A small toy works wants a bagatelle pinball board for the table: a sloping board with pins, on which one player at a time shoots steel balls and scores by where they end up. It is for families and grandparents who want a game that starts at once, needs no batteries and lasts for years. It lives on a shelf and is carried to the table, often with the balls still in it.

Players are six and older. They tug at the launcher and tip the game about. A hit should sometimes be answered by a sound or a movement. The score should be readable after the last ball, without anyone counting during play. The board must take the standard pachinko ball, so that lost balls can be replaced.

| Need | Target or limit |
|---|---|
| Volume | 10,000 a year |
| Cost ex works | €20 at most |
| Size, set up | 330 mm wide, 500 mm long, 110 mm high at most |
| Mass with ten balls | 2.0 kg at most |
| Ball | steel, 11.0 mm, 5.3 to 5.5 g |
| Scores | at least six, read from where the balls lie |
| Strongest shot | 4 N of hand force at most; the ball crosses the top of the board |
| Careless tug on the launcher | 50 N without damage |
| Answers to a hit | at least one sound and one movement |
| Balls that stop where they shouldn't | 1 in 50 shots at most |
| Tipped for carrying, then set down | every ball comes out again |
| Access to the inside | household screwdriver |
| Room air | 30 to 70 % humidity, nothing jams |
| Safety | EN 71-1, from age six |

## Design

**1. The slope comes from the height limit.** A steeper board plays faster but stands higher. At the full 500 mm length, with a frame 48 mm deep, 8° gives 500 × sin 8° + 48 × cos 8° = 117 mm, which is over 110. I take 6° and a board of 300 × 450 mm: 450 × sin 6° + 48 × cos 6° = 95 mm.

**2. What the strongest shot needs.** The ball climbs 325 mm along the board, a rise of 325 × sin 6° = 34 mm. A rolling ball needs √(10/7 × 9.81 × 0.034) = 0.69 m/s for that. It leaves the launcher sliding and loses 2/7 of its speed before it rolls, so it must start at about 1.0 m/s. Rubbing round the top comes on top, so I aim well above this.

**3. Balls drop through the board.** Pockets that keep their ball on the face are simple, but each is shut after one hit, and ten balls soon fill the field. Instead, six holes of 14 mm and a drain 15 mm wide let the balls fall into channels underneath, which lead to a tray at the player's end. The compartment tells the score. Its value is to be printed in front of it on the front wall's outer face, in figures 12 mm high (the print isn't in the model yet): from the left 50, 20, 100, 5, 10, 30 and 60. Higher pockets earn more, and the drain earns 5.

Seven scores suit the width. Ten compartments, even in a 330 mm board, would leave (314 − 9 × 6) / 10 = 26 mm each, tight for finger and thumb round a ball. Here the narrowest is 30.5 mm.

**4. Channels that let balls out again.** They are 15 mm high, between pine strips of 6 × 15 mm. Strips that closed to a point would wedge balls when the front is lifted, so the pockets' channels stay open at their far ends. Only the drain's is closed, by a deflector at 45°. Where two strips lean together, 14.6 mm stays clear for the 11 mm ball. The strips sit in grooves 1 mm deep and end 1 mm under the playfield, which takes up variation in the plywood and is far too low for a ball to cross.

**5. A playfield that keeps its size and holds nails.** Solid pine 284 mm wide would move by about 284 × 7 × 0.002 = 4 mm between dry and damp rooms (7 points of moisture). Plywood stays put. It is 9 mm thick and has a 6 mm tongue in grooves of three walls.

The 100 field nails are 1.6 × 20 mm with ring shanks, 9 mm deep and 11 mm proud. Their staggered grid has half-steps of 12 mm and rows 15.5 mm apart, so diagonal neighbours leave 18 mm clear. Where nails must act as a wall, in the four arcs, only 4.4 mm stays clear between neighbours.

**6. A launcher inside the outline.** A knob in front of the front wall would be easy to grip, but it gets knocked. Its rod would also be 44 mm longer and 4 g heavier, on a moving mass of 20 g. I put the knob over the tray. At full pull it is still 5 mm short of the front wall.

- The spring has a rate of 0.11 N/mm and is squeezed 4 mm at rest and 24 mm at full pull: 24 × 0.11 = 2.6 N.
- It gives 0.11 / 2 × (24² − 4²) = 31 N·mm. Rod, knob, piston and ball weigh about 20 g, so the ball leaves at √(2 × 0.031 / 0.020) = 1.8 m/s before friction.
- A beech piston fills the hood with 0.5 mm of play, so no ball gets beside it.
- The rod runs 5 mm left of the lane's middle, which leaves 14 mm between knob and side wall for a finger.
- A tug ends when the piston meets the guide block, which bears on the cross rail. If the rail alone took 50 N, it would see 50 × 19 × 265 / 284 = 886 N·mm, or 4.4 MPa at the rod's hole.

**7. The turn at the top.** A plain half circle would be 142 mm deep and take width from the upper rows. An arch with a crown of 200 mm radius and haunches of 115 mm is 119 mm deep. It is a steel strip of 0.5 × 23 mm, glued 3 mm deep into a kerf.

**8. Targets that answer, and don't hold the ball.**

- *Pockets.* A curved catch stops the ball with its centre 1.4 mm inside the hole's rim, so it falls. A pressed shield above keeps it from jumping out.
- *Bell.* It is held only at its crown. A hand pressed on its rim has a 15 mm lever against a post of 2.5 mm radius. That could loosen a nail, and a loose nail is a sharp point in a child's reach. So a blunt M2.5 bolt goes right through the playfield. Its nut and washer sit in a recess 3 mm deep on the underside, clear of the channel strip and the balls, and a drop of epoxy locks them. With 50 N on the rim the bolt sees 50 × (15 − 2.5) / 2.5 = 250 N, or 74 MPa in its thread.
- *Spinners.* Each light wheel turns on a brass pillar 6 mm across, stout enough that a slow ball tends to roll off. Pressed at its rim, the wheel stands on its vanes once it gives by 1 mm.
- *Penalty cups.* Four shallow dishes keep a slow ball until a finger rolls it up the sloping side.

**9. Frame and bottom.** Walls are pine, 8 mm thick, with cross pieces housed 3 mm into the sides. Pine is cheaper than beech and is stressed lightly; beech goes only into the lane and funnel rails, the block and the piston. The bottom is 3 mm plywood. At 9 mm, like the playfield, it would add 300 × 450 × 6 mm × 0.65 g/cm³ = 0.53 kg and break the mass limit. Twelve screws and no glue let the owner open the channels.

**Making 10,000 a year**

- Walls and cross rail: planed pine strip, routed, drilled and painted. The scores are pad printed on the front wall. Housings have round corners for the cutter.
- Playfield and bottom: plywood, routed and drilled. All steel nails in the playfield share one pilot size.
- Lane and funnel rails: one moulded beech section, sawn and drilled.
- Shields, discs, cups and bell: blanked and drawn from DC01 steel, then coated. One shield tool serves all six pockets, in three colours.
- Vanes, catches and hood: DC01, stamped and bent.
- Pillars and knob: turned brass. Rod and spinner hubs: cold headed steel.
- Dividers, channel strips and prop: sawn pine. Guide block and piston: routed beech.
- Arch: steel strip, rolled. Spring: coiled wire. Buffer and bell post: cut from rubber and brass tube.

**Bought:** nails, tacks, screws, the bell's bolt with its nut and washer, PTFE washers and balls.

**Putting it together**

1. Paint or varnish the wood that shows, print the scores on the front wall and coat the sheet metal. Lay vanes and disc on each hub and roll its lip over.
2. Glue the cups into the playfield, fix the rails and press in the field nails.
3. Nail on catches with shields. Bolt the bell on its post and put a drop of epoxy in the nut's recess. Nail the spinners on their pillars.
4. Tack the hood to the guide block and screw the block on from below.
5. Glue and pin the walls and cross rail round the playfield.
6. Push rod, piston and spring in from the lane; add the buffer and the knob.
7. Glue in the arch, whose tails lie against the side walls, and nail on the drain shield.
8. Glue strips and dividers to the bottom, fix the prop, and screw the bottom on.

**Check against the brief**

| Target | Verdict |
|---|---|
| Volume | processes chosen for 10,000 a year; capacity to be tested |
| Cost | not costed; parts and labour must be priced against €20 before release; served by the pine frame, one shield tool, one rail section and bought nails |
| Size | met: 300 × 450 × 95 mm, within 330 × 500 × 110 mm |
| Mass | to be tested; estimate 1.64 kg with ten balls |
| Ball | met: drop holes and channels are at least 14 mm clear, and the shields hang 13.2 mm or more above the board |
| Scores | number met: seven compartments for at least six scores; to be read, they need the printed values, which the model still lacks |
| Strongest shot | force met at 2.6 N plus slight friction, against 4 N; crossing the top to be tested |
| 50 N tug | to be tested; stresses in a straight pull are low: rod thread 11 MPa, piston under the rod's head 1.9 MPa, cross rail 4.4 MPa, its end tongue 1.0 MPa on average. The pull acts above the tongues, so the glue along the playfield must keep the rail from twisting |
| Sound and movement | one bell, two spinners; ring and spin to be tested |
| Stopped balls | open; to be tested against 1 in 50 after the changes named below |
| Tipping | to be tested, with a ball in every compartment |
| Access | met: twelve screws |
| Humidity | to be tested |
| EN 71-1 | to be tested; a blunt bolt holds the bell, pressed rims turn down and the arch strip has rounded edges |
| Years of use | not shown; the spring's fatigue and the wear of piston and spinners are to be worked out, then tested |

**What stays open**

- The spinners stand under the middle of their funnels, where they are hit most. A slow ball can occasionally lodge there, so a place off the middle must be tried before release.
- A very slow ball can also rest on the top two nails of an outer arc, or on the lane rail's square end. The two nails slope 19° and must be set clearly steeper than 28°, say 32°, for the ball to roll off; the rail's end must be slanted.
- The ball may touch the piston up to 12 mm to one side of the rod, so the piston rubs in its hood; the wear and the lost speed must be tested.
- A hand pressed hard on the bell's rim can still bend the crown, or dent the wood under the post so that the bell sits askew. The post needs a wider foot and the crown a stiffening washer, both to be sized for the 50 N above.

design.py (build123d, millimetres) builds the pieces and their assembly, and ends with product, the parts list, where each made piece names the folder of its shop programs. Its other words: bodies: what moves as one, the first standing still; joins: how the copies of a body hold; joints: a tree, each at 0 in the pose drawn; after: joints that move first; loose: taken away before the rest moves; stops: copies that meet at the end of a range; springs: their two ends; order: each copy with the way it comes from, and how far; show: about six seconds of the product at work; yearly: how many are made in a year; spec: the ratings, loads, sizes and flows of such a product; turn: leaves its place by turning.

FILE: design.py
"""Tabletop bagatelle: a wooden pin board with a spring plunger, tin pockets and a scoring tray."""

from math import acos, cos, degrees, radians, sin, tan

from build123d import *


# Board sizes: x from the middle, y from the front, z from the underside.
BALL = 11  # standard pachinko ball
SLOPE = 6
FIT = 0.2  # of wood in grooves and housings
RUN = 0.5  # play of what slides in wood
CUTTER_R, ROOT_R = 2, 2.5  # inside corners of housings and tongues

# Frame
WIDTH, LENGTH, WALL = 300, 450, 8
HEIGHT, FRONT_H, CROSS_H = 48, 20, 24  # of the frame, the front wall and the cross rail
INSIDE = WIDTH / 2 - WALL
BOTTOM_T, CHANNEL_H, FIELD_T = 3, 15, 9
TONGUE_T = 6  # the playfield's edge is rebated to this, measured from its face, since plywood varies
GROOVE_Y = CHANNEL_H + FIELD_T - TONGUE_T  # up a wall
UNDER = BOTTOM_T + CHANNEL_H
DECK = UNDER + FIELD_T  # the face that the balls roll on
WALL_H = HEIGHT - BOTTOM_T
NOSE_R = WALL_H - FRONT_H  # rounded front corner of the side walls
FIELD_Y = 52  # near edge of the playfield, against the cross rail
HOUSING, SHOULDER = 3, 9  # depth of grooves and housings; how far the tongues stop under the top
FAR_PINS, FRONT_PINS, CROSS_PINS = (8, 30), (6,), (8,)  # heights on each cross piece
SIDE_SCREWS_Y, END_SCREWS_X = (30, 160, 290, 420), (-60, 60)  # the bottom comes off, which opens the channels
PROP_L, PROP_T, PROP_Y, PROP_SCREWS_X = 220, 18, 425, (-80, 0, 80)

# Bought nails and screws
NAIL_D, NAIL_L, POST_NAIL_L, NAIL_PILOT, NAIL_HOLE = 1.6, 20, 25, 1.3, 1.8  # steel, with ring shanks that don't pull out
BRAD_D, BRAD_PILOT = 1.4, 1.1  # brass, for the rails and the drain shield
TACK_D, TACK_L, TACK_HOLE = 1.2, 6, 1.4
PIN_D, PIN_L, PIN_HEAD = 1.2, 20, 1.8
PIN_PILOT, PILOT_DEPTH, TACK_DEPTH = 1, 10, 4  # pilots for panel pins and tacks
SCREW_D, SCREW_L, SCREW_HEAD, SCREW_HOLE, SCREW_PILOT = 3, 20, 6, 3.2, 2
RIM_SCREW_D, RIM_SCREW_L, RIM_SCREW_HEAD, RIM_SCREW_HOLE, RIM_SCREW_PILOT = 2, 16, 4, 2.2, 1.2  # round the bottom
RIM_SCREW_DEPTH = RIM_SCREW_L - BOTTOM_T + 1
BOLT_D, BOLT_L, BOLT_HEAD, BOLT_HEAD_H, BOLT_HOLE = 2.5, 25, 5, 2.1, 2.7  # M2.5, through bell, post and playfield
NUT_W, NUT_H, NUT_SEAT_D, NUT_SEAT = 5, 2, 9, 3  # its nut, and the recess that keeps it clear of strips and balls

# Playfield: pockets, cups, spinners, bell and most nails stand on one staggered grid of columns and rows
GRID_X, GRID_Y, COLUMN, ROW = -15, 358, 12, 15.5
PROUD, POST_PROUD = NAIL_L - FIELD_T, POST_NAIL_L - FIELD_T  # every nail takes the playfield's whole thickness


def grid(column, row):
    return GRID_X + column * COLUMN, GRID_Y - row * ROW


PAIRED_NAILS = {0: (1, 3), 2: (0, 8), 3: (1, 7, 9), 4: (6,), 5: (7, 9), 6: (0, 2, 6, 8), 7: (1, 3, 9), 9: (3, 9),
                10: (2, 4, 6, 8), 11: (1, 7, 9), 12: (0,), 13: (7, 9), 14: (3, 5)}  # row: columns on both sides
SINGLE_NAILS = [grid(9, 1), grid(-2, 13)]
WALL_NAIL_ROWS, WALL_NAIL_GAP = (4, 6, 8, 10, 12), 5  # under half a ball, so that none hangs at the wall
LANE_NAIL_ROWS, LANE_NAIL_COLUMN = (8, 10, 12), 10
ARC_R, ARC_STEP = 3 * COLUMN, 9.5
INNER_ARC_ROW, INNER_ARC_NAILS = 3, 8
OUTER_ARC_X, OUTER_ARC_Y, OUTER_ARC_START, OUTER_ARC_NAILS = 94, 300, 19, 7
POCKETS = [grid(0, 4), grid(-6, 8), grid(4, 12), grid(0, 14), grid(6, 8), grid(-4, 12)]
CUPS = [grid(column, row) for row in (4, 12) for column in (-8, 8)]
SPINNERS = [grid(-4, 5), grid(4, 5)]
BELL_AT = grid(0, 9)
POCKET_D = 14  # leaves three diameters of wood to the shield's nails
DRAIN_W, DRAIN_Y = 15, 60  # width of the drain and centre of its round end

# Rails
RAIL_W, RAIL_H = 8, 13  # the funnel rails catch the drain shield's rim when it is pressed
LANE_W, LANE_RAIL_L, LANE_RAIL_NAILS = 28, 252, (-76, 76)
LANE_X = INSIDE - LANE_W / 2
LANE_RAIL_X, LANE_RAIL_Y = INSIDE - LANE_W - RAIL_W / 2, FIELD_Y + LANE_RAIL_L / 2
FUNNEL_X = -(LANE_W + RAIL_W) / 2  # midway between the left wall and the lane rail
FUNNEL_L, FUNNEL_ANGLE, FUNNEL_TOP_Y, FUNNEL_NAILS = 150, 39, 149, (-37.5, 37.5)
FUNNEL_MITRE = FUNNEL_ANGLE  # closes against the wall; the same at the drain, so that one piece serves both sides

# Tray, and the channels that lead each hole to its own compartment
STRIP_T, DIVIDER_L, DIVIDER_X, DIVIDER_PITCH = 6, 60, -108.5, 41.5
DIVIDERS = [DIVIDER_X + k * DIVIDER_PITCH for k in range(6)]
STRIP_Y = WALL + FIT + DIVIDER_L  # far end of the dividers
STRIP_SEAT = 1  # depth of the grooves that place every strip on the bottom; as much play is left above them
LONG_STRIP_L, STRIP_L = 255, 130  # the long strips reach past the highest pocket and leave the channels' far ends open
LONG_STRIPS, STRIPS = {0: -12, 1: -8, 5: 18}, {2: 0, 4: 22}  # divider: angle of the strip that continues it
DEFLECTOR_ANGLE = 45  # leads the lowest pocket past the drain
DEFLECTOR_L = (DIVIDER_PITCH - STRIP_T / 2) / sin(radians(DEFLECTOR_ANGLE)) - FIT
TOP_STRIP_ANGLE = -12.5  # continues the third channel to the highest pocket

# Tinware
TIN, RIM_H, RIM_R = 0.5, 2.4, 1.5  # thick enough for a knock; rims are turned down, away from the fingers
SHIELD_W, SHIELD_H, SHIELD_HOLES = 35, 26, [(-COLUMN, 0), (COLUMN, 0)]
POST_H = POST_PROUD - TIN  # under shields and bell
EYE_R, EYE_ANGLE, CATCH_LEG = 1, 240, 0.6  # of the catch under each shield
CATCH_R = COLUMN - EYE_R - TIN
DRAIN_SHIELD_H, DRAIN_SHIELD_Y, DRAIN_NAILS_X = 28, 56.5, (-5, 5)
DRAIN_T, DRAIN_R = 0.6, 1.8  # stouter, since it is nailed at one edge only
DRAIN_HOLES = [(x, FIELD_Y - WALL / 2 - DRAIN_SHIELD_Y) for x in DRAIN_NAILS_X]
CUP_D = 17  # over the flange
CUP_FLOOR, CUP_H, CUP_R = 9, 2.8, 1.5  # shallow, with sides at 45 degrees, so that a finger rolls the ball out
CUP_SEAT = CUP_H + TIN + FIT  # the flange stays under the board's face, so that it turns no ball away
BELL_D, BELL_H, BELL_T, BELL_R = 30, 13.5, 0.6, 12
POST_D, POST_BORE = 5, 3  # brass tube under the bell

# Spinners: a light wheel runs on the spigot of a pillar, which its nail holds down
DISC_D = 25
DISC_T, DISC_RIM = 0.35, 1.8
VANES, VANE_T, VANE_ROOT, VANE_TIP, ARM_W, STAR_R = 3, DISC_T, 5, 9.5, 4, 3.5
VANE_GAP = 1  # the vanes stand on the board when the disc is pressed
HUB_L, HUB_BORE, HUB_D, HUB_HOLE, HUB_SEAT_D, HUB_LAND = 4, 2.5, 3.3, 3.4, 5, 0.5
HUB_LIP_D, HUB_LIP = 4.1, 0.35  # rolled over the disc
HUB_SEAT = HUB_L - HUB_LIP - DISC_T - VANE_T
WASHER_D, WASHER_HOLE, WASHER_T = 6, 2.7, 0.5  # PTFE, under the hub; a steel one of this size lies under the bell's nut
PILLAR_D, PILLAR_BORE, SPIGOT_D, END_PLAY = 6, 1.7, 2.4, 0.5  # stout, so that a slow ball rolls off it
SPIGOT_L = WASHER_T + HUB_L + END_PLAY
PILLAR_H = POST_PROUD - SPIGOT_L
STAR_Z = PILLAR_H + WASHER_T + HUB_SEAT
VANE_H = STAR_Z + VANE_T - VANE_GAP

# Arch
SHEET = 0.5  # of arch and hood
ARCH_H, CROWN_R, CROWN_ANGLE, ARCH_FLAT, ARCH_TAIL = 20, 200, 18, 1, 8
ARCH_EDGE = 0.2  # round-edged strip, which doesn't cut
KERF_W, KERF_DEPTH = 2 * SHEET, 3  # the arch is bedded in a kerf of the playfield, in elastic glue
HAUNCH_R = (INSIDE - CROWN_R * sin(radians(CROWN_ANGLE)) - ARCH_FLAT * cos(radians(CROWN_ANGLE))) / (1 - sin(radians(CROWN_ANGLE)))
ARCH_RISE = (CROWN_R - HAUNCH_R) * (1 - cos(radians(CROWN_ANGLE))) + ARCH_FLAT * sin(radians(CROWN_ANGLE)) + HAUNCH_R

# Launcher: x from the middle of the lane, y from the cross rail, z from the playfield
HOOD_W, HOOD_L, HOOD_LEG = 25.5, 66, 7
HOOD_TACKS_Y, HOOD_TACK_Z = (6, 19), 4
BLOCK_W, BLOCK_L, BLOCK_SCREW, BLOCK_PILOT = HOOD_W - 2 * SHEET, 25, (4, 15), 12
STROKE, PISTON_L = 20, 9
ROD_X, ROD_Z = -5, 8  # off the middle, which leaves room for fingers beside the wall
ROD_D, THREAD_D, THREAD_PITCH, THREAD_L = 4, 3, 0.5, 5.5  # M3 end; the knob is tightened against its shoulder
THREAD_CORE = THREAD_D - 0.65 * THREAD_PITCH  # before it is rolled
ROD_HEAD, ROD_RIM, ROD_HOLE, PISTON_BORE = 7, 0.4, 5, 3.95
SPRING_D, SPRING_WIRE, SPRING_COILS, SPRING_FREE, SEAT_D, SEAT_DEPTH = 5.8, 0.45, 24, 40, 6.5, 16
SPRING_L = SEAT_DEPTH + STROKE
BUFFER_D, BUFFER_T = 8, 2  # rubber, which stops the shot
KNOB_D, KNOB_L, KNOB_FLANGE, NECK_D, NECK_L, KNOB_EDGE = 10, 9, 2.5, 6, 2, 0.5
KNOB_TAP, KNOB_DRILL, TAP_DRILL = 6.3, 7.1, 2.5  # depths of the M3 thread and of its core hole
RELIEF_D, RELIEF_L = 3.1, 0.8  # in the knob, for the thread's run-out
ROD_BORE = (-ROD_X, ROD_Z)  # seen from the ball
PISTON_FACE = BLOCK_L + STROKE + PISTON_L
ROD_SHOULDER = PISTON_FACE + WALL + BUFFER_T
ROD_L = ROD_SHOULDER + THREAD_L
SHOT_X = 134  # where the next ball lies against the piston

HANGING = (Align.CENTER, Align.CENTER, Align.MAX)
FROM_EDGE = (Align.CENTER, Align.MIN)


def polar(centre, radius, angle):
    return centre[0] + radius * cos(radians(angle)), centre[1] + radius * sin(radians(angle))


def field_nails():
    centre = grid(0, INNER_ARC_ROW)
    arcs = [polar(centre, ARC_R, k * ARC_STEP) for k in range(INNER_ARC_NAILS)]
    arcs += [polar((GRID_X + OUTER_ARC_X, OUTER_ARC_Y), ARC_R, 180 - OUTER_ARC_START - k * ARC_STEP) for k in range(OUTER_ARC_NAILS)]
    return ([grid(c, row) for row, columns in PAIRED_NAILS.items() for c in sorted({*columns, *(-c for c in columns)})]
            + arcs + [(2 * GRID_X - x, y) for x, y in arcs] + [polar(centre, ARC_R, 90)] + SINGLE_NAILS
            + [(WALL_NAIL_GAP - INSIDE, grid(0, row)[1]) for row in WALL_NAIL_ROWS]
            + [grid(LANE_NAIL_COLUMN, row) for row in LANE_NAIL_ROWS])


def funnel_place(side):
    """A funnel rail's place on the playfield: the tip of its far face meets the wall or the lane rail."""
    tip = Pos(FUNNEL_X + side * (INSIDE + FUNNEL_X), FUNNEL_TOP_Y)
    return tip * Rot(0, 0, side * FUNNEL_ANGLE) * Pos(-side * FUNNEL_L / 2, -RAIL_W / 2)


def strip_place(x, y, angle):
    """A channel strip's place: one corner butts against the end of the strip before it."""
    return Pos(x, y + STRIP_T / 2 * abs(sin(radians(angle)))) * Rot(0, 0, angle)


FIELD_NAILS = field_nails()
SHIELD_NAILS = [(x + dx, y + dy) for x, y in POCKETS for dx, dy in SHIELD_HOLES]
RAIL_NAILS = [(LANE_RAIL_X, LANE_RAIL_Y + y) for y in LANE_RAIL_NAILS]
RAIL_NAILS += [tuple((funnel_place(side) * Pos(x, 0)).position)[:2] for side in (-1, 1) for x in FUNNEL_NAILS]
FIELD_PILOTS = FIELD_NAILS + SHIELD_NAILS + SPINNERS
FIELD_SCREW = (LANE_X + BLOCK_SCREW[0], FIELD_Y + BLOCK_SCREW[1])
BOTTOM_SCREWS = [(side * (WIDTH - WALL) / 2, y) for side in (-1, 1) for y in SIDE_SCREWS_Y]
BOTTOM_SCREWS += [(x, y) for y in (WALL / 2, LENGTH - WALL / 2) for x in END_SCREWS_X]
CORNER_PINS = ([(WALL / 2, h) for h in FRONT_PINS] + [(FIELD_Y - WALL / 2, CHANNEL_H + h) for h in CROSS_PINS]
               + [(LENGTH - WALL / 2, h) for h in FAR_PINS])  # along and up a side wall
DIVIDERS_AT = [strip_place(x, STRIP_Y - DIVIDER_L, 0) for x in DIVIDERS]
LONG_STRIPS_AT = [strip_place(DIVIDERS[k], STRIP_Y, angle) for k, angle in LONG_STRIPS.items()]
STRIPS_AT = [strip_place(DIVIDERS[k], STRIP_Y, angle) for k, angle in STRIPS.items()]
STRIPS_AT += [strip_place(DIVIDERS[2], STRIP_Y + STRIP_L, TOP_STRIP_ANGLE)]
DEFLECTOR_AT = strip_place(DIVIDERS[3], STRIP_Y, DEFLECTOR_ANGLE)
STRIP_GROOVES = [(DIVIDERS_AT, DIVIDER_L), (LONG_STRIPS_AT, LONG_STRIP_L), (STRIPS_AT, STRIP_L), ([DEFLECTOR_AT], DEFLECTOR_L + STRIP_T / 2)]


def pilots(points, along, depth=PILOT_DEPTH, d=PIN_PILOT):
    """Blind pilot holes in the piece that is being built."""
    with Locations(*[Plane(point, z_dir=-Vector(along)) for point in points]):
        Hole(d / 2, depth)


# Walls and cross rail lie flat: x along them, y up from their lower edge, z through them, to the inner face of the side and far walls.
def edge_pilots(places):
    """For the bottom's screws, in a wall's lower edge."""
    pilots([(x, 0, WALL / 2) for x in places], (0, 1, 0), RIM_SCREW_DEPTH, RIM_SCREW_PILOT)


def side_housings():
    """Stopped housings for front wall, cross rail and far wall, as (x from, x to, y from, y to)."""
    stop = CUTTER_R + ROOT_R - SHOULDER
    return [(-CUTTER_R, WALL + FIT, -CUTTER_R, FRONT_H + stop),
            (FIELD_Y - WALL - FIT, FIELD_Y, CHANNEL_H - CUTTER_R, CHANNEL_H + CROSS_H + stop),
            (LENGTH - WALL - FIT, LENGTH + CUTTER_R, -CUTTER_R, WALL_H + stop)]


def make_left_wall():
    with BuildPart() as wall:
        with BuildSketch() as outline:
            Rectangle(LENGTH, WALL_H, align=Align.MIN)
            fillet(outline.vertices().group_by(Axis.X)[0].sort_by(Axis.Y)[-1], NOSE_R)
        extrude(amount=WALL)
        with BuildSketch(Plane.XY.offset(WALL)):
            for x0, x1, y0, y1 in side_housings():
                with Locations((x0, y0)):
                    RectangleRounded(x1 - x0, y1 - y0, CUTTER_R, align=Align.MIN)
            with Locations((FIELD_Y, GROOVE_Y)):  # the playfield's groove
                Rectangle(LENGTH - FIELD_Y, TONGUE_T + FIT, align=Align.MIN)
        extrude(amount=-HOUSING, mode=Mode.SUBTRACT)
        pilots([(x, y, WALL) for x, y in CORNER_PINS], (0, 0, -1), WALL)
        edge_pilots(SIDE_SCREWS_Y)
    return wall.part


def make_right_wall():
    with BuildPart() as wall:
        add(make_left_wall())
        mirror(about=Plane.YZ, mode=Mode.REPLACE)
    return wall.part


def cross_piece(height, pins):
    """A board between the side walls, with a tongue and nail pilots at each end."""
    end = INSIDE + HOUSING
    with BuildPart() as board:
        with BuildSketch() as outline:
            Rectangle(2 * INSIDE, height, align=FROM_EDGE)
            Rectangle(2 * end, height - SHOULDER, align=FROM_EDGE)
            fillet(outline.vertices().group_by(Axis.Y)[1].sort_by(Axis.X)[1:3], ROOT_R)
        extrude(amount=WALL)
        for side in (-1, 1):
            pilots([(side * end, h, WALL / 2) for h in pins], (-side, 0, 0))
    return board.part


def make_far_wall():
    with BuildPart() as wall:
        add(cross_piece(WALL_H, FAR_PINS))
        with BuildSketch(Plane.XY.offset(WALL)):
            with Locations((0, GROOVE_Y)):  # the playfield's groove
                Rectangle(WIDTH, TONGUE_T + FIT, align=FROM_EDGE)
        extrude(amount=-HOUSING, mode=Mode.SUBTRACT)
        edge_pilots(END_SCREWS_X)
    return wall.part


def make_front_wall():
    with BuildPart() as wall:
        add(cross_piece(FRONT_H, FRONT_PINS))
        edge_pilots(END_SCREWS_X)
    return wall.part


def make_cross_rail():
    with BuildPart() as rail:
        add(cross_piece(CROSS_H, CROSS_PINS))
        with Locations((LANE_X + ROD_X, FIELD_T + ROD_Z, WALL)):
            Hole(ROD_HOLE / 2)
        pilots([(FUNNEL_X + x, CROSS_H, WALL / 2) for x in DRAIN_NAILS_X], (0, -1, 0), d=BRAD_PILOT)
    return rail.part


def arch_line():
    """The arch's inner face: three arcs and two straight tails. The origin is under the crown, on its outer face."""
    with BuildLine() as line:
        crown = JernArc((0, -SHEET), (1, 0), CROWN_R - SHEET, -CROWN_ANGLE)
        flat = PolarLine(crown @ 1, ARCH_FLAT, direction=crown % 1)
        haunch = JernArc(flat @ 1, flat % 1, HAUNCH_R - SHEET, CROWN_ANGLE - 90)
        PolarLine(haunch @ 1, ARCH_TAIL, direction=haunch % 1)
        mirror(about=Plane.YZ)
    return line.wire()


def make_playfield():
    tongue = HOUSING - FIT
    with BuildPart() as field:
        with BuildSketch():
            with Locations((0, FIELD_Y)):
                Rectangle(2 * (INSIDE + tongue), LENGTH - WALL + tongue - FIELD_Y, align=FROM_EDGE)
            with Locations((GRID_X, FIELD_Y)):  # the drain, over the middle compartment
                SlotCenterToCenter(2 * (DRAIN_Y - FIELD_Y), DRAIN_W, rotation=90, mode=Mode.SUBTRACT)
            with Locations(*POCKETS):
                Circle(POCKET_D / 2, mode=Mode.SUBTRACT)
            with Locations(*FIELD_PILOTS):
                Circle(NAIL_PILOT / 2, mode=Mode.SUBTRACT)
            with Locations(*RAIL_NAILS):
                Circle(BRAD_PILOT / 2, mode=Mode.SUBTRACT)
        extrude(amount=-FIELD_T)
        with BuildSketch(Plane.XY.offset(-TONGUE_T)):  # the rebate under three edges
            with Locations((0, FIELD_Y)):
                Rectangle(WIDTH, LENGTH, align=FROM_EDGE)
                Rectangle(2 * (INSIDE - FIT), LENGTH - WALL - FIT - FIELD_Y, align=FROM_EDGE, mode=Mode.SUBTRACT)
        extrude(amount=TONGUE_T - FIELD_T, mode=Mode.SUBTRACT)
        with BuildSketch():  # the arch's kerf
            with Locations((0, LENGTH - WALL)):
                SlotArc(arch_line(), KERF_W)
        extrude(amount=-KERF_DEPTH, mode=Mode.SUBTRACT)
        with Locations(*CUPS):
            Hole((CUP_D + FIT) / 2, CUP_SEAT)
        with Locations(Plane((*BELL_AT, -FIELD_T), z_dir=(0, 0, -1))):  # the bell's bolt and the recess for its nut
            CounterBoreHole(BOLT_HOLE / 2, NUT_SEAT_D / 2, NUT_SEAT)
        with Locations(Plane((*FIELD_SCREW, -FIELD_T), z_dir=(0, 0, -1))):
            CounterSinkHole(SCREW_HOLE / 2, SCREW_HEAD / 2, counter_sink_angle=90)
    return field.part


def make_bottom():
    with BuildPart() as bottom:
        with BuildSketch():
            Rectangle(WIDTH, LENGTH, align=FROM_EDGE)
        extrude(amount=-BOTTOM_T)
        with BuildSketch():  # the strips' grooves
            for places, length in STRIP_GROOVES:
                with Locations(*[place * Pos(0, length / 2) for place in places]):
                    RectangleRounded(STRIP_T + FIT, length + 2 * CUTTER_R, CUTTER_R)
        extrude(amount=-STRIP_SEAT, mode=Mode.SUBTRACT)
        with Locations(*[Plane((x, y, -BOTTOM_T), z_dir=(0, 0, -1)) for x, y in BOTTOM_SCREWS]):
            CounterSinkHole(RIM_SCREW_HOLE / 2, RIM_SCREW_HEAD / 2, counter_sink_angle=90)
        with Locations(*[(x, PROP_Y) for x in PROP_SCREWS_X]):
            CounterSinkHole(SCREW_HOLE / 2, SCREW_HEAD / 2, counter_sink_angle=90)
    return bottom.part


def prop_section():
    """The prop hangs under the bottom; its foot is bevelled to stand flat."""
    near, far = -PROP_T / 2, PROP_T / 2
    return [(near, 0), *[(y, -(PROP_Y + y) * tan(radians(SLOPE))) for y in (near, far)], (far, 0)]

def make_prop():
    with BuildPart() as prop:
        with BuildSketch(Plane.YZ):
            Polygon(*prop_section(), align=None)
        extrude(amount=PROP_L / 2, both=True)
        pilots([(x, 0, 0) for x in PROP_SCREWS_X], (0, 0, -1), SCREW_L, SCREW_PILOT)
    return prop.part


def strip(length):
    with BuildPart() as piece:
        with BuildSketch():
            Rectangle(STRIP_T, length, align=FROM_EDGE)
        extrude(amount=CHANNEL_H)
    return piece.part


def make_divider():
    return strip(DIVIDER_L)


def make_channel_strip():
    return strip(STRIP_L)


def make_long_strip():
    return strip(LONG_STRIP_L)


def make_deflector():
    """Its mitred end lies against the next channel's strip, so that no ball hangs there."""
    half, mitre = STRIP_T / 2, STRIP_T / 2 / tan(radians(DEFLECTOR_ANGLE))
    with BuildPart() as deflector:
        with BuildSketch():
            Polygon((-half, 0), (half, 0), (half, DEFLECTOR_L + mitre), (-half, DEFLECTOR_L - mitre), align=None)
        extrude(amount=CHANNEL_H)
    return deflector.part


def round_top(width, height):
    """A section with upright sides and a half-round top."""
    leg = height - width / 2
    with BuildSketch() as section:
        with BuildLine():
            Polyline((-width / 2, leg), (-width / 2, 0), (width / 2, 0), (width / 2, leg))
            ThreePointArc((width / 2, leg), (0, height), (-width / 2, leg))
        make_face()
    return section.sketch

def rail(length, nails, mitre=0):
    """Lies along x; mitres shorten its -y side."""
    with BuildPart() as piece:
        with BuildSketch(Plane.YZ):
            add(round_top(RAIL_W, RAIL_H))
        extrude(amount=length / 2, both=True)
        if mitre:
            with BuildSketch():
                Trapezoid(length, RAIL_W, 90 - mitre, rotation=180)
            extrude(amount=RAIL_H, mode=Mode.INTERSECT)
        pilots([(x, 0, RAIL_H) for x in nails], (0, 0, -1), RAIL_H, BRAD_PILOT)
    return piece.part


def make_lane_rail():
    return rail(LANE_RAIL_L, LANE_RAIL_NAILS)


def make_funnel_rail():
    return rail(FUNNEL_L, FUNNEL_NAILS, FUNNEL_MITRE)


def dome(width, length, top, depth, radius):
    """A round or oval solid that hangs from z = top, with its upper edge rounded."""
    with BuildPart() as solid:
        with BuildSketch(Plane.XY.offset(top)):
            Circle(width / 2) if width == length else Ellipse(width / 2, length / 2)
        extrude(amount=-depth)
        fillet(solid.edges().group_by(Axis.Z)[-1], radius)
    return solid.part


def pressing(width, length, depth, radius, thickness, holes=(), hole_d=NAIL_HOLE):
    """A drawn shell, open downward; z = 0 is the underside of its crown."""
    with BuildPart() as shell:
        add(dome(width, length, thickness, depth, radius))
        add(dome(width - 2 * thickness, length - 2 * thickness, 0, depth, radius - thickness), mode=Mode.SUBTRACT)
        for hole in holes:
            with Locations(hole):
                Hole(hole_d / 2)
    return shell.part


SHIELD = (SHIELD_W, SHIELD_H, RIM_H, RIM_R, TIN)
DRAIN_SHIELD = (SHIELD_W, DRAIN_SHIELD_H, RIM_H, DRAIN_R, DRAIN_T)
DISC = (DISC_D, DISC_D, DISC_RIM, RIM_R, DISC_T)
BELL = (BELL_D, BELL_D, BELL_H, BELL_R, BELL_T)


def make_shield():
    return pressing(*SHIELD, SHIELD_HOLES)


def make_drain_shield():
    with BuildPart() as shield:
        add(pressing(*DRAIN_SHIELD, DRAIN_HOLES))
        with BuildSketch():  # no rim where it lies on the cross rail
            with Locations((0, FIELD_Y + RUN - DRAIN_SHIELD_Y)):
                Rectangle(SHIELD_W, SHIELD_H, align=(Align.CENTER, Align.MAX))
            Ellipse(SHIELD_W / 2 - DRAIN_R - FIT, DRAIN_SHIELD_H / 2 - DRAIN_R - FIT, mode=Mode.SUBTRACT)
        extrude(amount=RIM_H, both=True, mode=Mode.SUBTRACT)
    return shield.part


def make_catch():
    """A U of strip that turns the ball into its hole; its curled ends take the shield's nails and carry it."""
    with BuildPart() as catch:
        with BuildSketch():
            with BuildLine():
                bow = JernArc((0, -CATCH_LEG - CATCH_R), (1, 0), CATCH_R, 90)
                leg = PolarLine(bow @ 1, CATCH_LEG, 90)
                eye = JernArc(leg @ 1, leg % 1, EYE_R + TIN, -EYE_ANGLE)
                PolarLine(eye @ 1, CATCH_LEG, direction=eye % 1)
                mirror(about=Plane.YZ)
                offset(amount=TIN, side=Side.RIGHT, kind=Kind.INTERSECTION)
            make_face()
        extrude(amount=POST_H)
    return catch.part


def make_cup(flange_d=CUP_D):
    """A flanged dish, open downward; z = 0 is its floor."""
    with BuildPart() as cup:
        with BuildSketch(Plane.XZ):
            with BuildLine():
                FilletPolyline((0, 0), (CUP_FLOOR / 2, 0), (CUP_FLOOR / 2 + CUP_H, -CUP_H), (flange_d / 2, -CUP_H), radius=CUP_R)
                offset(amount=TIN, side=Side.LEFT)
            make_face()
        revolve(axis=Axis.Z)
    return cup.part


def make_bell():
    return pressing(*BELL, [(0, 0)], BOLT_HOLE)


def make_spinner_disc():
    return pressing(*DISC, [(0, 0)], HUB_HOLE)


def make_spinner_vanes():
    """A star of arms, each with a vane bent down from its edge; z = 0 is the underside of the arms."""
    with BuildPart() as vane:
        with BuildSketch(Plane.YZ.offset(VANE_ROOT)) as section:
            with Locations((ARM_W / 2, VANE_T)):
                Rectangle(2 * VANE_T, VANE_H, align=(Align.MIN, Align.MAX))
            fillet(section.vertices().group_by(Axis.X)[-1].sort_by(Axis.Y)[-1], 2 * VANE_T)
            RectangleRounded(ARM_W + 2 * VANE_T, 2 * VANE_H, VANE_T, align=(Align.CENTER, Align.MAX), mode=Mode.SUBTRACT)
        extrude(amount=VANE_TIP - VANE_ROOT)
    with BuildPart() as star:
        with BuildSketch():
            Circle(STAR_R)
            with PolarLocations(VANE_TIP / 2, VANES):
                Rectangle(VANE_TIP, ARM_W)
            Circle(HUB_HOLE / 2, mode=Mode.SUBTRACT)
        extrude(amount=VANE_T)
        with PolarLocations(0, VANES):
            add(vane.part)
    return star.part


def tube(outside, bore, length):
    with BuildPart() as piece:
        with BuildSketch():
            Circle(outside / 2)
            Circle(bore / 2, mode=Mode.SUBTRACT)
        extrude(amount=length)
    return piece.part


def make_post():
    return tube(POST_D, POST_BORE, POST_H)


def turned(profile):
    """A round piece from its (r, z) corners."""
    with BuildPart() as piece:
        with BuildSketch(Plane.XZ):
            Polygon(*profile, align=None)
        revolve(axis=Axis.Z)
    return piece.part


def make_spinner_pillar():
    """The nail's head bears on its spigot, which is longer than hub and washer by the end play."""
    with BuildPart() as pillar:
        with BuildSketch():
            Circle(PILLAR_D / 2)
        extrude(amount=PILLAR_H)
        with BuildSketch(Plane.XY.offset(PILLAR_H)):
            Circle(SPIGOT_D / 2)
        extrude(amount=SPIGOT_L)
        Hole(PILLAR_BORE / 2)
    return pillar.part


def hub_body():
    """(r, z) from the hub's narrow thrust face up to the seat of the vanes."""
    return [(HUB_BORE / 2, 0), (HUB_D / 2, 0), (HUB_SEAT_D / 2, HUB_SEAT - HUB_LAND), (HUB_SEAT_D / 2, HUB_SEAT), (HUB_D / 2, HUB_SEAT)]


def make_spinner_hub():
    """A shouldered eyelet, rolled over vanes and disc."""
    lip = HUB_L - HUB_LIP
    return turned([*hub_body(), (HUB_D / 2, lip), (HUB_LIP_D / 2, lip), (HUB_LIP_D / 2, HUB_L), (HUB_BORE / 2, HUB_L)])


def make_arch():
    with BuildPart() as arch:
        with BuildSketch(Plane.XY.offset(-KERF_DEPTH)):
            with BuildLine():
                add(arch_line())
                offset(amount=SHEET, side=Side.LEFT)
            make_face()
        extrude(amount=KERF_DEPTH + ARCH_H)
        fillet([edge for edge in arch.edges().filter_by(Plane.XY) if edge.length > 1.5 * SHEET], ARCH_EDGE)
    return arch.part


HOOD_TACKS = [Plane((side * HOOD_W / 2, y, HOOD_TACK_Z), z_dir=(side, 0, 0)).location for side in (-1, 1) for y in HOOD_TACKS_Y]


def make_hood():
    with BuildPart() as hood:
        with BuildSketch(Plane.XZ):
            add(round_top(HOOD_W, HOOD_LEG + HOOD_W / 2))
            add(round_top(BLOCK_W, HOOD_LEG + BLOCK_W / 2), mode=Mode.SUBTRACT)
        extrude(amount=-HOOD_L)
        with Locations(*HOOD_TACKS):
            Hole(TACK_HOLE / 2, 2 * SHEET)
    return hood.part


# Block and piston stand on end: y up from the playfield, z along the lane, with the face toward the ball on top.
def make_guide_block():
    """Carries the hood, seats the spring, guides the rod and ends the pull."""
    with BuildPart() as block:
        with BuildSketch():
            add(round_top(BLOCK_W, HOOD_LEG + BLOCK_W / 2))
        extrude(amount=BLOCK_L)
        with Locations((*ROD_BORE, BLOCK_L)):
            CounterBoreHole((ROD_D + RUN) / 2, SEAT_D / 2, SEAT_DEPTH)
        for side in (-1, 1):
            pilots([(side * BLOCK_W / 2, HOOD_TACK_Z, y) for y in HOOD_TACKS_Y], (-side, 0, 0), TACK_DEPTH)
        pilots([(-BLOCK_SCREW[0], 0, BLOCK_SCREW[1])], (0, 1, 0), BLOCK_PILOT, SCREW_PILOT)
    return block.part


def make_piston():
    """Fills the hood, so that no ball gets beside it."""
    with BuildPart() as piston:
        with BuildSketch():
            with Locations((0, RUN)):
                add(round_top(BLOCK_W - 2 * RUN, HOOD_LEG + BLOCK_W / 2 - 2 * RUN))
        extrude(amount=PISTON_L)
        with Locations((*ROD_BORE, PISTON_L)):
            CounterSinkHole(PISTON_BORE / 2, ROD_HEAD / 2 + ROD_RIM, counter_sink_angle=90)
    return piston.part


def rod_profile():
    """(r, z) from the countersunk head at z = 0 to the foot of the threaded end."""
    neck = ROD_RIM + (ROD_HEAD - ROD_D) / 2
    return [(0, 0), (ROD_HEAD / 2, 0), (ROD_HEAD / 2, ROD_RIM), (ROD_D / 2, neck), (ROD_D / 2, ROD_SHOULDER), (THREAD_CORE / 2, ROD_SHOULDER)]


def make_rod():
    start = ROD_SHOULDER + THREAD_PITCH
    return turned([*rod_profile(), (THREAD_CORE / 2, start), (THREAD_D / 2, start), (THREAD_D / 2, ROD_L), (0, ROD_L)])


def make_spring():
    return tube(SPRING_D, SPRING_D - 2 * SPRING_WIRE, SPRING_L)


def make_buffer():
    return tube(BUFFER_D, ROD_D, BUFFER_T)


def make_knob():
    """A spool: z = 0 is the face that strikes the buffer."""
    with BuildPart() as knob:
        Cylinder(KNOB_D / 2, KNOB_L, align=HANGING)
        chamfer(knob.edges().filter_by(GeomType.CIRCLE), KNOB_EDGE)
        with BuildSketch(Plane.XY.offset(-KNOB_FLANGE)):
            Circle(KNOB_D / 2)
            Circle(NECK_D / 2, mode=Mode.SUBTRACT)
        extrude(amount=-NECK_L, mode=Mode.SUBTRACT)
        CounterBoreHole(THREAD_D / 2, RELIEF_D / 2, RELIEF_L, KNOB_TAP)  # M3
        Hole(TAP_DRILL / 2, KNOB_DRILL)
    return knob.part


# Bought parts: z = 0 is the face of the work, and the shank points down.
def nail_profile(d, length):
    return [(0, -length), (0.05 * d, -length), (d / 2, 1.6 * d - length)]


def make_nail(d, length):
    """Round-head nail."""
    head_h = 0.75 * d
    with BuildPart() as nail:
        with BuildSketch(Plane.XZ):
            with BuildLine():
                Polyline((0, head_h), *nail_profile(d, length), (d / 2, 0), (d, 0))
                TangentArc((0, head_h), (d, 0), tangent=(1, 0))
            make_face()
        revolve(axis=Axis.Z)
    return nail.part


def make_panel_pin():
    return turned([(0, 0), *nail_profile(PIN_D, PIN_L), (PIN_D / 2, -1.3), (PIN_HEAD / 2, -0.6), (PIN_HEAD / 2, 0)])


def make_screw(d, length, head):
    return turned([(0, 0), (0, -length), (0.1, -length), (d / 2, 1.2 * d - length), (d / 2, (d - head) / 2), (head / 2, 0)])


def make_bolt():
    """Pan head and blunt end."""
    r, head_r, edge = BOLT_D / 2, BOLT_HEAD / 2, 0.3
    return turned([(0, BOLT_HEAD_H), (0, -BOLT_L), (r - edge, -BOLT_L), (r, edge - BOLT_L), (r, 0),
                   (head_r, 0), (head_r, BOLT_HEAD_H / 2), (head_r - 0.8, BOLT_HEAD_H)])


def make_nut():
    with BuildPart() as nut:
        with BuildSketch():
            RegularPolygon(NUT_W / 2, 6, major_radius=False)
            Circle(BOLT_D / 2, mode=Mode.SUBTRACT)
        extrude(amount=NUT_H)
    return nut.part


def make_washer():
    return tube(WASHER_D, WASHER_HOLE, WASHER_T)


def make_ball():
    with BuildPart() as ball:
        Sphere(BALL / 2)
    return ball.part


# Places: the board is tipped up about its front edge.
BOARD = Rot(SLOPE, 0, 0)
LAUNCHER = BOARD * Pos(LANE_X, FIELD_Y, DECK)
PLUNGER = LAUNCHER * Pos(ROD_X, 0, ROD_Z)
SEATED = BOARD * Pos(0, 0, BOTTOM_T - STRIP_SEAT)
UPRIGHT, FORWARD, OVER = Rot(90, 0, 0), Rot(90, 180, 0), Rot(180, 0, 0)
TRAY_BALL = (DIVIDERS[2] - (STRIP_T + BALL) / 2, WALL + BALL / 2, BOTTOM_T + BALL / 2)
SHOT = (SHOT_X, FIELD_Y + PISTON_FACE + BALL / 2, DECK + BALL / 2)


def on_deck(point, height=0):
    return BOARD * Pos(*point, DECK + height)


def side_wall(side):
    return BOARD * Plane((side * WIDTH / 2, 0, BOTTOM_T), x_dir=(0, -side, 0), z_dir=(-side, 0, 0)).location


if __name__ == "__main__":
    nail, post_nail = make_nail(NAIL_D, NAIL_L), make_nail(NAIL_D, POST_NAIL_L)
    brad, tack = make_nail(BRAD_D, NAIL_L), make_nail(TACK_D, TACK_L)
    screw, rim_screw = make_screw(SCREW_D, SCREW_L, SCREW_HEAD), make_screw(RIM_SCREW_D, RIM_SCREW_L, RIM_SCREW_HEAD)
    pin, ball, catch, shield, pillar = make_panel_pin(), make_ball(), make_catch(), make_shield(), make_spinner_pillar()
    divider, channel_strip, long_strip, funnel_rail = make_divider(), make_channel_strip(), make_long_strip(), make_funnel_rail()
    cup, washer, hub, disc, vanes = make_cup(), make_washer(), make_spinner_hub(), make_spinner_disc(), make_spinner_vanes()
    assembly = Compound(children=[
        on_deck((0, 0)) * make_playfield(),  # Playfield-1
        side_wall(-1) * make_left_wall(),  # Left wall-1
        side_wall(1) * make_right_wall(),  # Right wall-1
        BOARD * Pos(0, LENGTH, BOTTOM_T) * UPRIGHT * make_far_wall(),  # Far wall-1
        BOARD * Pos(0, WALL, BOTTOM_T) * UPRIGHT * make_front_wall(),  # Front wall-1
        BOARD * Pos(0, FIELD_Y, UNDER) * UPRIGHT * make_cross_rail(),  # Cross rail-1
        *[side_wall(side) * Pos(-side * y, h) * OVER * pin for side in (-1, 1) for y, h in CORNER_PINS],  # Corner pin
        BOARD * Pos(0, 0, BOTTOM_T) * make_bottom(),  # Bottom-1
        *[BOARD * Pos(*point) * OVER * rim_screw for point in BOTTOM_SCREWS],  # Bottom screw
        BOARD * Pos(0, PROP_Y) * make_prop(),  # Prop-1
        *[BOARD * Pos(x, PROP_Y, BOTTOM_T) * screw for x in PROP_SCREWS_X],  # Screw
        on_deck(FIELD_SCREW, -FIELD_T) * OVER * screw,  # Screw-4
        *[SEATED * place * divider for place in DIVIDERS_AT],  # Divider
        SEATED * DEFLECTOR_AT * make_deflector(),  # Deflector-1
        *[SEATED * place * long_strip for place in LONG_STRIPS_AT],  # Long strip
        *[SEATED * place * channel_strip for place in STRIPS_AT],  # Channel strip
        on_deck((LANE_RAIL_X, LANE_RAIL_Y)) * Rot(0, 0, 90) * make_lane_rail(),  # Lane rail-1
        *[on_deck((0, 0)) * funnel_place(side) * funnel_rail for side in (-1, 1)],  # Funnel rail
        *[on_deck(point, RAIL_H) * brad for point in RAIL_NAILS],  # Rail nail
        *[on_deck(point, PROUD) * nail for point in FIELD_NAILS],  # Field nail
        *[on_deck(point, TIN - CUP_SEAT) * OVER * cup for point in CUPS],  # Cup
        *[on_deck(point) * catch for point in POCKETS],  # Catch
        on_deck(POCKETS[0], POST_H) * shield,  # Navy shield-1
        *[on_deck(point, POST_H) * shield for point in POCKETS[1:4]],  # Blue shield
        *[on_deck(point, POST_H) * shield for point in POCKETS[4:]],  # Green shield
        *[on_deck(point, POST_PROUD) * post_nail for point in SHIELD_NAILS],  # Post nail
        on_deck(BELL_AT) * make_post(),  # Post-1
        on_deck(BELL_AT, POST_H) * make_bell(),  # Bell-1
        on_deck(BELL_AT, POST_H + BELL_T) * make_bolt(),  # Bell bolt-1
        on_deck(BELL_AT, NUT_SEAT - FIELD_T - WASHER_T) * washer,  # Bell washer-1
        on_deck(BELL_AT, NUT_SEAT - FIELD_T - WASHER_T - NUT_H) * make_nut(),  # Bell nut-1
        on_deck((FUNNEL_X, DRAIN_SHIELD_Y), CROSS_H - FIELD_T) * make_drain_shield(),  # Drain shield-1
        *[on_deck((FUNNEL_X + x, DRAIN_SHIELD_Y + y), CROSS_H - FIELD_T + DRAIN_T) * brad for x, y in DRAIN_HOLES],  # Drain nail
        *[on_deck(point) * pillar for point in SPINNERS],  # Spinner pillar
        *[on_deck(point, PILLAR_H) * washer for point in SPINNERS],  # Thrust washer
        *[on_deck(point, PILLAR_H + WASHER_T) * hub for point in SPINNERS],  # Spinner hub
        *[on_deck(point, STAR_Z + VANE_T) * disc for point in SPINNERS],  # Spinner disc
        *[on_deck(point, STAR_Z) * vanes for point in SPINNERS],  # Spinner vanes

        *[on_deck(point, POST_PROUD) * post_nail for point in SPINNERS],  # Axle nail
        on_deck((0, LENGTH - WALL)) * make_arch(),  # Arch-1
        LAUNCHER * make_hood(),  # Hood-1
        *[LAUNCHER * place * tack for place in HOOD_TACKS],  # Tack
        LAUNCHER * FORWARD * make_guide_block(),  # Guide block-1
        LAUNCHER * Pos(0, BLOCK_L + STROKE) * FORWARD * make_piston(),  # Piston-1
        PLUNGER * Pos(0, PISTON_FACE) * UPRIGHT * make_rod(),  # Rod-1
        PLUNGER * Pos(0, BLOCK_L + STROKE) * UPRIGHT * make_spring(),  # Spring-1
        PLUNGER * Pos(0, -WALL) * UPRIGHT * make_buffer(),  # Buffer-1
        PLUNGER * Pos(0, -WALL - BUFFER_T) * UPRIGHT * OVER * make_knob(),  # Knob-1
        BOARD * Pos(*TRAY_BALL) * ball,  # Ball-1
        BOARD * Pos(*SHOT) * ball,  # Ball-2
    ])


def at(x, y, z):
    """A point or a direction of the board, in the product's frame."""
    return [round(v, 5) for v in (BOARD * Pos(x, y, z)).position]


def copies(name, count):
    return [f"{name}-{k + 1}" for k in range(count)]


def made(folder, material, finish, **more):
    return {"folder": folder, "material": material, "finish": finish, **more}


def brass_nail(d, length):
    return {"bought": f"brass nail {d} x {length}, round head {2 * d}", "material": "brass", "finish": "#5a4026 brass"}


def steel_nail(length):
    return {"bought": f"steel nail {NAIL_D} x {length}, ring shank, round head {2 * NAIL_D}", "material": "mild steel wire", "finish": "#4a3826 blackened steel"}


def put(names, way, travel=30):
    return {"put": [names] if isinstance(names, str) else names, "from": way, "travel": travel}


def ball_at(x, y):
    turn = acos(x / SHOT_X)
    return {"shot.slide": y - SHOT[1] - SHOT_X * sin(turn), "shot.turn": degrees(turn)}


def spinner_group(k):
    return {"group": f"spinner {k}", "steps": [{"put": [f"Spinner hub-{k}"]}, put(f"Spinner vanes-{k}", UP), put(f"Spinner disc-{k}", UP)]}


UP, DOWN, FAR, NEAR, LEFT, RIGHT = at(0, 0, 1), at(0, 0, -1), at(0, 1, 0), at(0, -1, 0), [-1, 0, 0], [1, 0, 0]
RED, GREEN = "#a3141c paint", "#1f6f58 paint"
TINPLATE = "steel DC01"
SHIELDS = ["Navy shield-1", *copies("Blue shield", 3), *copies("Green shield", 2)]
CHANNELS = [copies("Divider", 6), copies("Long strip", 3) + copies("Channel strip", 2), ["Deflector-1", "Channel strip-3"]]
CORNERS = copies("Corner pin", 2 * len(CORNER_PINS))
TACKS = copies("Tack", len(HOOD_TACKS))
ROD_AT = (LANE_X + ROD_X, DECK + ROD_Z)
CROWN_Y = LENGTH - WALL - SHEET - BALL / 2 - RUN

SHOT_TRAVEL = CROWN_Y - SHOT_X - SHOT[1]
SHOT_PATH = [((SHOT_X, CROWN_Y - SHOT_X), 0, 0.35), ((0, CROWN_Y), 0, 0.7), ((-40, 420), 0, 0.3), ((-60, 385), 0, 0.3),
             ((-65, 330), 0, 0.35), ((-65, 291.5), 0, 0.2), ((-71.5, 287.5), 45, 0.12), ((-75, 280), 90, 0.12), ((-80, 266), 140, 0.15),
             ((-81, 252), 220, 0.2), (POCKETS[1], 320, 0.3)]

product = {
    "name": "Tabletop bagatelle",
    "yearly": 10000,
    "pieces": {
        "Playfield": made("playfield", "plywood", "#cf9a3c varnish"),
        "Left wall": made("left_wall", "pine", RED),
        "Right wall": made("right_wall", "pine", RED),
        "Far wall": made("far_wall", "pine", RED),
        "Front wall": made("front_wall", "pine", RED),
        "Cross rail": made("cross_rail", "pine", RED),
        "Bottom": made("bottom", "plywood", "#7c1420 paint"),
        "Prop": made("prop", "pine", RED),
        "Divider": made("divider", "pine", GREEN),
        "Deflector": made("deflector", "pine", "pine"),
        "Channel strip": made("channel_strip", "pine", "pine"),
        "Long strip": made("long_strip", "pine", "pine"),
        "Lane rail": made("lane_rail", "beech", RED),
        "Funnel rail": made("funnel_rail", "beech", RED),
        "Cup": made("cup", TINPLATE, "#4c4747 paint"),
        "Post": made("post", "brass C260", "brass"),
        "Catch": made("catch", TINPLATE, "tin"),
        "Spinner pillar": made("spinner_pillar", "brass C360", "brass"),
        "Spinner hub": made("spinner_hub", "cold-heading steel C10C", "blackened steel", set=True),
        "Navy shield": made("shield", TINPLATE, "#2b3644 paint"),
        "Blue shield": made("shield", TINPLATE, "#6f9a9b paint"),
        "Green shield": made("shield", TINPLATE, "#748426 paint"),
        "Drain shield": made("drain_shield", TINPLATE, "#b0281f paint"),
        "Bell": made("bell", "steel DC01", "#5e4d45 blackened steel"),
        "Spinner disc": made("spinner_disc", TINPLATE, "#4a7330 paint"),
        "Spinner vanes": made("spinner_vanes", TINPLATE, "tin"),
        "Arch": made("arch", "steel DC01", "#4f8078 paint"),
        "Hood": made("hood", "steel DC01", "#16282a paint"),
        "Guide block": made("guide_block", "beech", "beech"),
        "Piston": made("piston", "beech", "beech"),
        "Rod": made("rod", "cold-heading steel C10C", "zinc steel",
                    threads=[{"male": True, "d": THREAD_D, "pitch": THREAD_PITCH, "from": [0, 0, ROD_L], "to": [0, 0, ROD_SHOULDER + THREAD_PITCH]}]),
        "Spring": made("spring", "spring steel", "steel"),
        "Buffer": made("buffer", "rubber", "black rubber"),
        "Knob": made("knob", "brass C360", "nickel",
                     threads=[{"male": False, "d": THREAD_D, "pitch": THREAD_PITCH, "from": [0, 0, -RELIEF_L], "to": [0, 0, -KNOB_TAP]}]),
        "Field nail": steel_nail(NAIL_L),
        **{name: steel_nail(POST_NAIL_L) for name in ("Post nail", "Axle nail")},
        **{name: brass_nail(BRAD_D, NAIL_L) for name in ("Rail nail", "Drain nail")},
        "Tack": brass_nail(TACK_D, TACK_L),
        "Corner pin": {"bought": "nail 1.2 x 20, lost head 1.8, steel", "material": "mild steel wire", "finish": "bright steel"},
        "Bottom screw": {"bought": "WOOD 2x16"},
        "Screw": {"bought": "WOOD 3x20"},
        "Bell bolt": {"bought": "machine screw M2.5 x 25, pan head", "material": "mild steel wire", "finish": "blackened steel"},
        "Bell washer": {"bought": "steel washer M2.5, 2.7 x 6 x 0.5", "material": "steel DC01", "finish": "zinc steel"},
        "Bell nut": {"bought": "hexagon nut M2.5", "material": "mild steel wire", "finish": "zinc steel"},
        "Thrust washer": {"bought": "ptfe washer M2.5, 2.7 x 6 x 0.5", "material": "ptfe", "finish": "white plastic", "grams": 0.02},
        "Ball": {"bought": "BALL 11", "finish": "blackened steel"},
    },
    "bodies": {
        "frame": ["Playfield-1"],
        "plunger": ["Rod-1", "Piston-1", "Buffer-1", "Knob-1"],
        "left spinner": ["Spinner hub-1", "Spinner disc-1", "Spinner vanes-1"],
        "right spinner": ["Spinner hub-2", "Spinner disc-2", "Spinner vanes-2"],
        "ball": ["Ball-2"],
    },
    "joins": [
        *[[side, piece, "glue"] for side in ("Left wall-1", "Right wall-1") for piece in ("Far wall-1", "Front wall-1", "Cross rail-1")],
        *[["Playfield-1", piece, "glue"] for piece in ("Left wall-1", "Right wall-1", "Far wall-1", "Cross rail-1", "Guide block-1",
                                                       "Arch-1", "Lane rail-1", *copies("Funnel rail", 2), *copies("Cup", 4))],
        *[["Bottom-1", piece, "glue"] for piece in ("Prop-1", *sum(CHANNELS, []))],
        *[[f"Spinner hub-{k}", f"Spinner {piece}-{k}", "stake"] for k in (1, 2) for piece in ("disc", "vanes")],
        ["Rod-1", "Piston-1", "press"],  # on a knurl
        ["Rod-1", "Knob-1", "glue"],  # thread lock
        ["Playfield-1", "Bell washer-1", "glue"], ["Bell washer-1", "Bell nut-1", "glue"], ["Bell nut-1", "Bell bolt-1", "glue"],  # a drop of epoxy in the recess
        ["Ball-1", "Bottom-1", "rests"],  # it lies loose in the tray, against the front wall
    ],
    "joints": [
        {"name": "pull", "type": "slide", "on": "frame", "moves": "plunger", "at": at(ROD_AT[0], FIELD_Y, ROD_AT[1]), "axis": NEAR, "range": [0, STROKE]},
        *[{"name": f"{side} spin", "type": "hinge", "on": "frame", "moves": f"{side} spinner", "at": at(*point, DECK + STAR_Z), "axis": UP}
          for side, point in zip(("left", "right"), SPINNERS)],
        {"name": "shot", "type": "turn-slide", "on": "frame", "moves": "ball", "at": at(0, *SHOT[1:]), "axis": FAR, "about": UP,
         "range": {"slide": [-STROKE, SHOT_TRAVEL], "turn": [0, 170]},
         "after": {"pull": STROKE, "shot.slide": SHOT_TRAVEL}, "loose": True},
    ],
    "stops": [{"joint": "pull", "at": 0, "between": ["Buffer-1", "Cross rail-1"]},
              {"joint": "pull", "at": STROKE, "between": ["Piston-1", "Guide block-1"]}],
    "springs": [{"copy": "Spring-1", "from": ["frame", at(ROD_AT[0], FIELD_Y + BLOCK_L - SEAT_DEPTH, ROD_AT[1])],
                 "to": ["plunger", at(ROD_AT[0], FIELD_Y + BLOCK_L + STROKE, ROD_AT[1])]}],
    "order": [
        spinner_group(1), spinner_group(2),
        {"group": "hood", "steps": [{"put": ["Guide block-1"]}, put("Hood-1", UP), put(TACKS[:2], LEFT), put(TACKS[2:], RIGHT)]},
        {"group": "plunger", "steps": [{"put": ["Rod-1"]}, put("Piston-1", NEAR, 80), put("Spring-1", NEAR, 80)]},
        {"group": "bottom", "steps": [{"put": ["Bottom-1"]}, put("Prop-1", DOWN), put(copies("Screw", 3), UP), *[put(row, UP) for row in CHANNELS]]},
        {"put": ["Playfield-1"]},
        put(copies("Cup", 4), UP),
        put("Lane rail-1", UP), put(copies("Funnel rail", 2), UP), put(copies("Rail nail", len(RAIL_NAILS)), UP),
        put(copies("Field nail", len(FIELD_NAILS)), UP),
        put(copies("Catch", len(POCKETS)) + ["Post-1"], UP), put(SHIELDS + ["Bell-1"], UP), put(copies("Post nail", len(SHIELD_NAILS)), UP),
        put("Bell bolt-1", UP), put("Bell washer-1", DOWN), put("Bell nut-1", DOWN),
        put(copies("Spinner pillar", 2), UP), put(copies("Thrust washer", 2), UP),
        put("@spinner 1", UP), put("@spinner 2", UP), put(copies("Axle nail", 2), UP),
        put("@hood", UP), put("Screw-4", DOWN),
        put("Far wall-1", FAR), put("Cross rail-1", NEAR), put("Left wall-1", LEFT), put("Right wall-1", RIGHT), put("Front wall-1", NEAR),
        put(CORNERS[:len(CORNER_PINS)], LEFT), put(CORNERS[len(CORNER_PINS):], RIGHT),
        put("@plunger", FAR, 90), put("Buffer-1", NEAR, 10), put("Knob-1", NEAR, 10),
        put("Arch-1", UP), put("Drain shield-1", UP), put(copies("Drain nail", 2), UP),
        put("@bottom", DOWN), put(copies("Bottom screw", len(BOTTOM_SCREWS)), DOWN),
        put("Ball-1", UP), put("Ball-2", FAR),
    ],
    "show": [
        {"move": {"pull": STROKE, "shot.slide": -STROKE}, "seconds": 1.2},
        {"move": {"pull": 0, "shot.slide": 0}, "seconds": 0.1, "steady": True},
        *[{"move": {**ball_at(*point), "left spin": spin}, "seconds": seconds, "steady": True} for point, spin, seconds in SHOT_PATH],
        {"move": {"left spin": 720}, "seconds": 1.6},
    ],
    "spec": {"size": [WIDTH, LENGTH, None]},
}
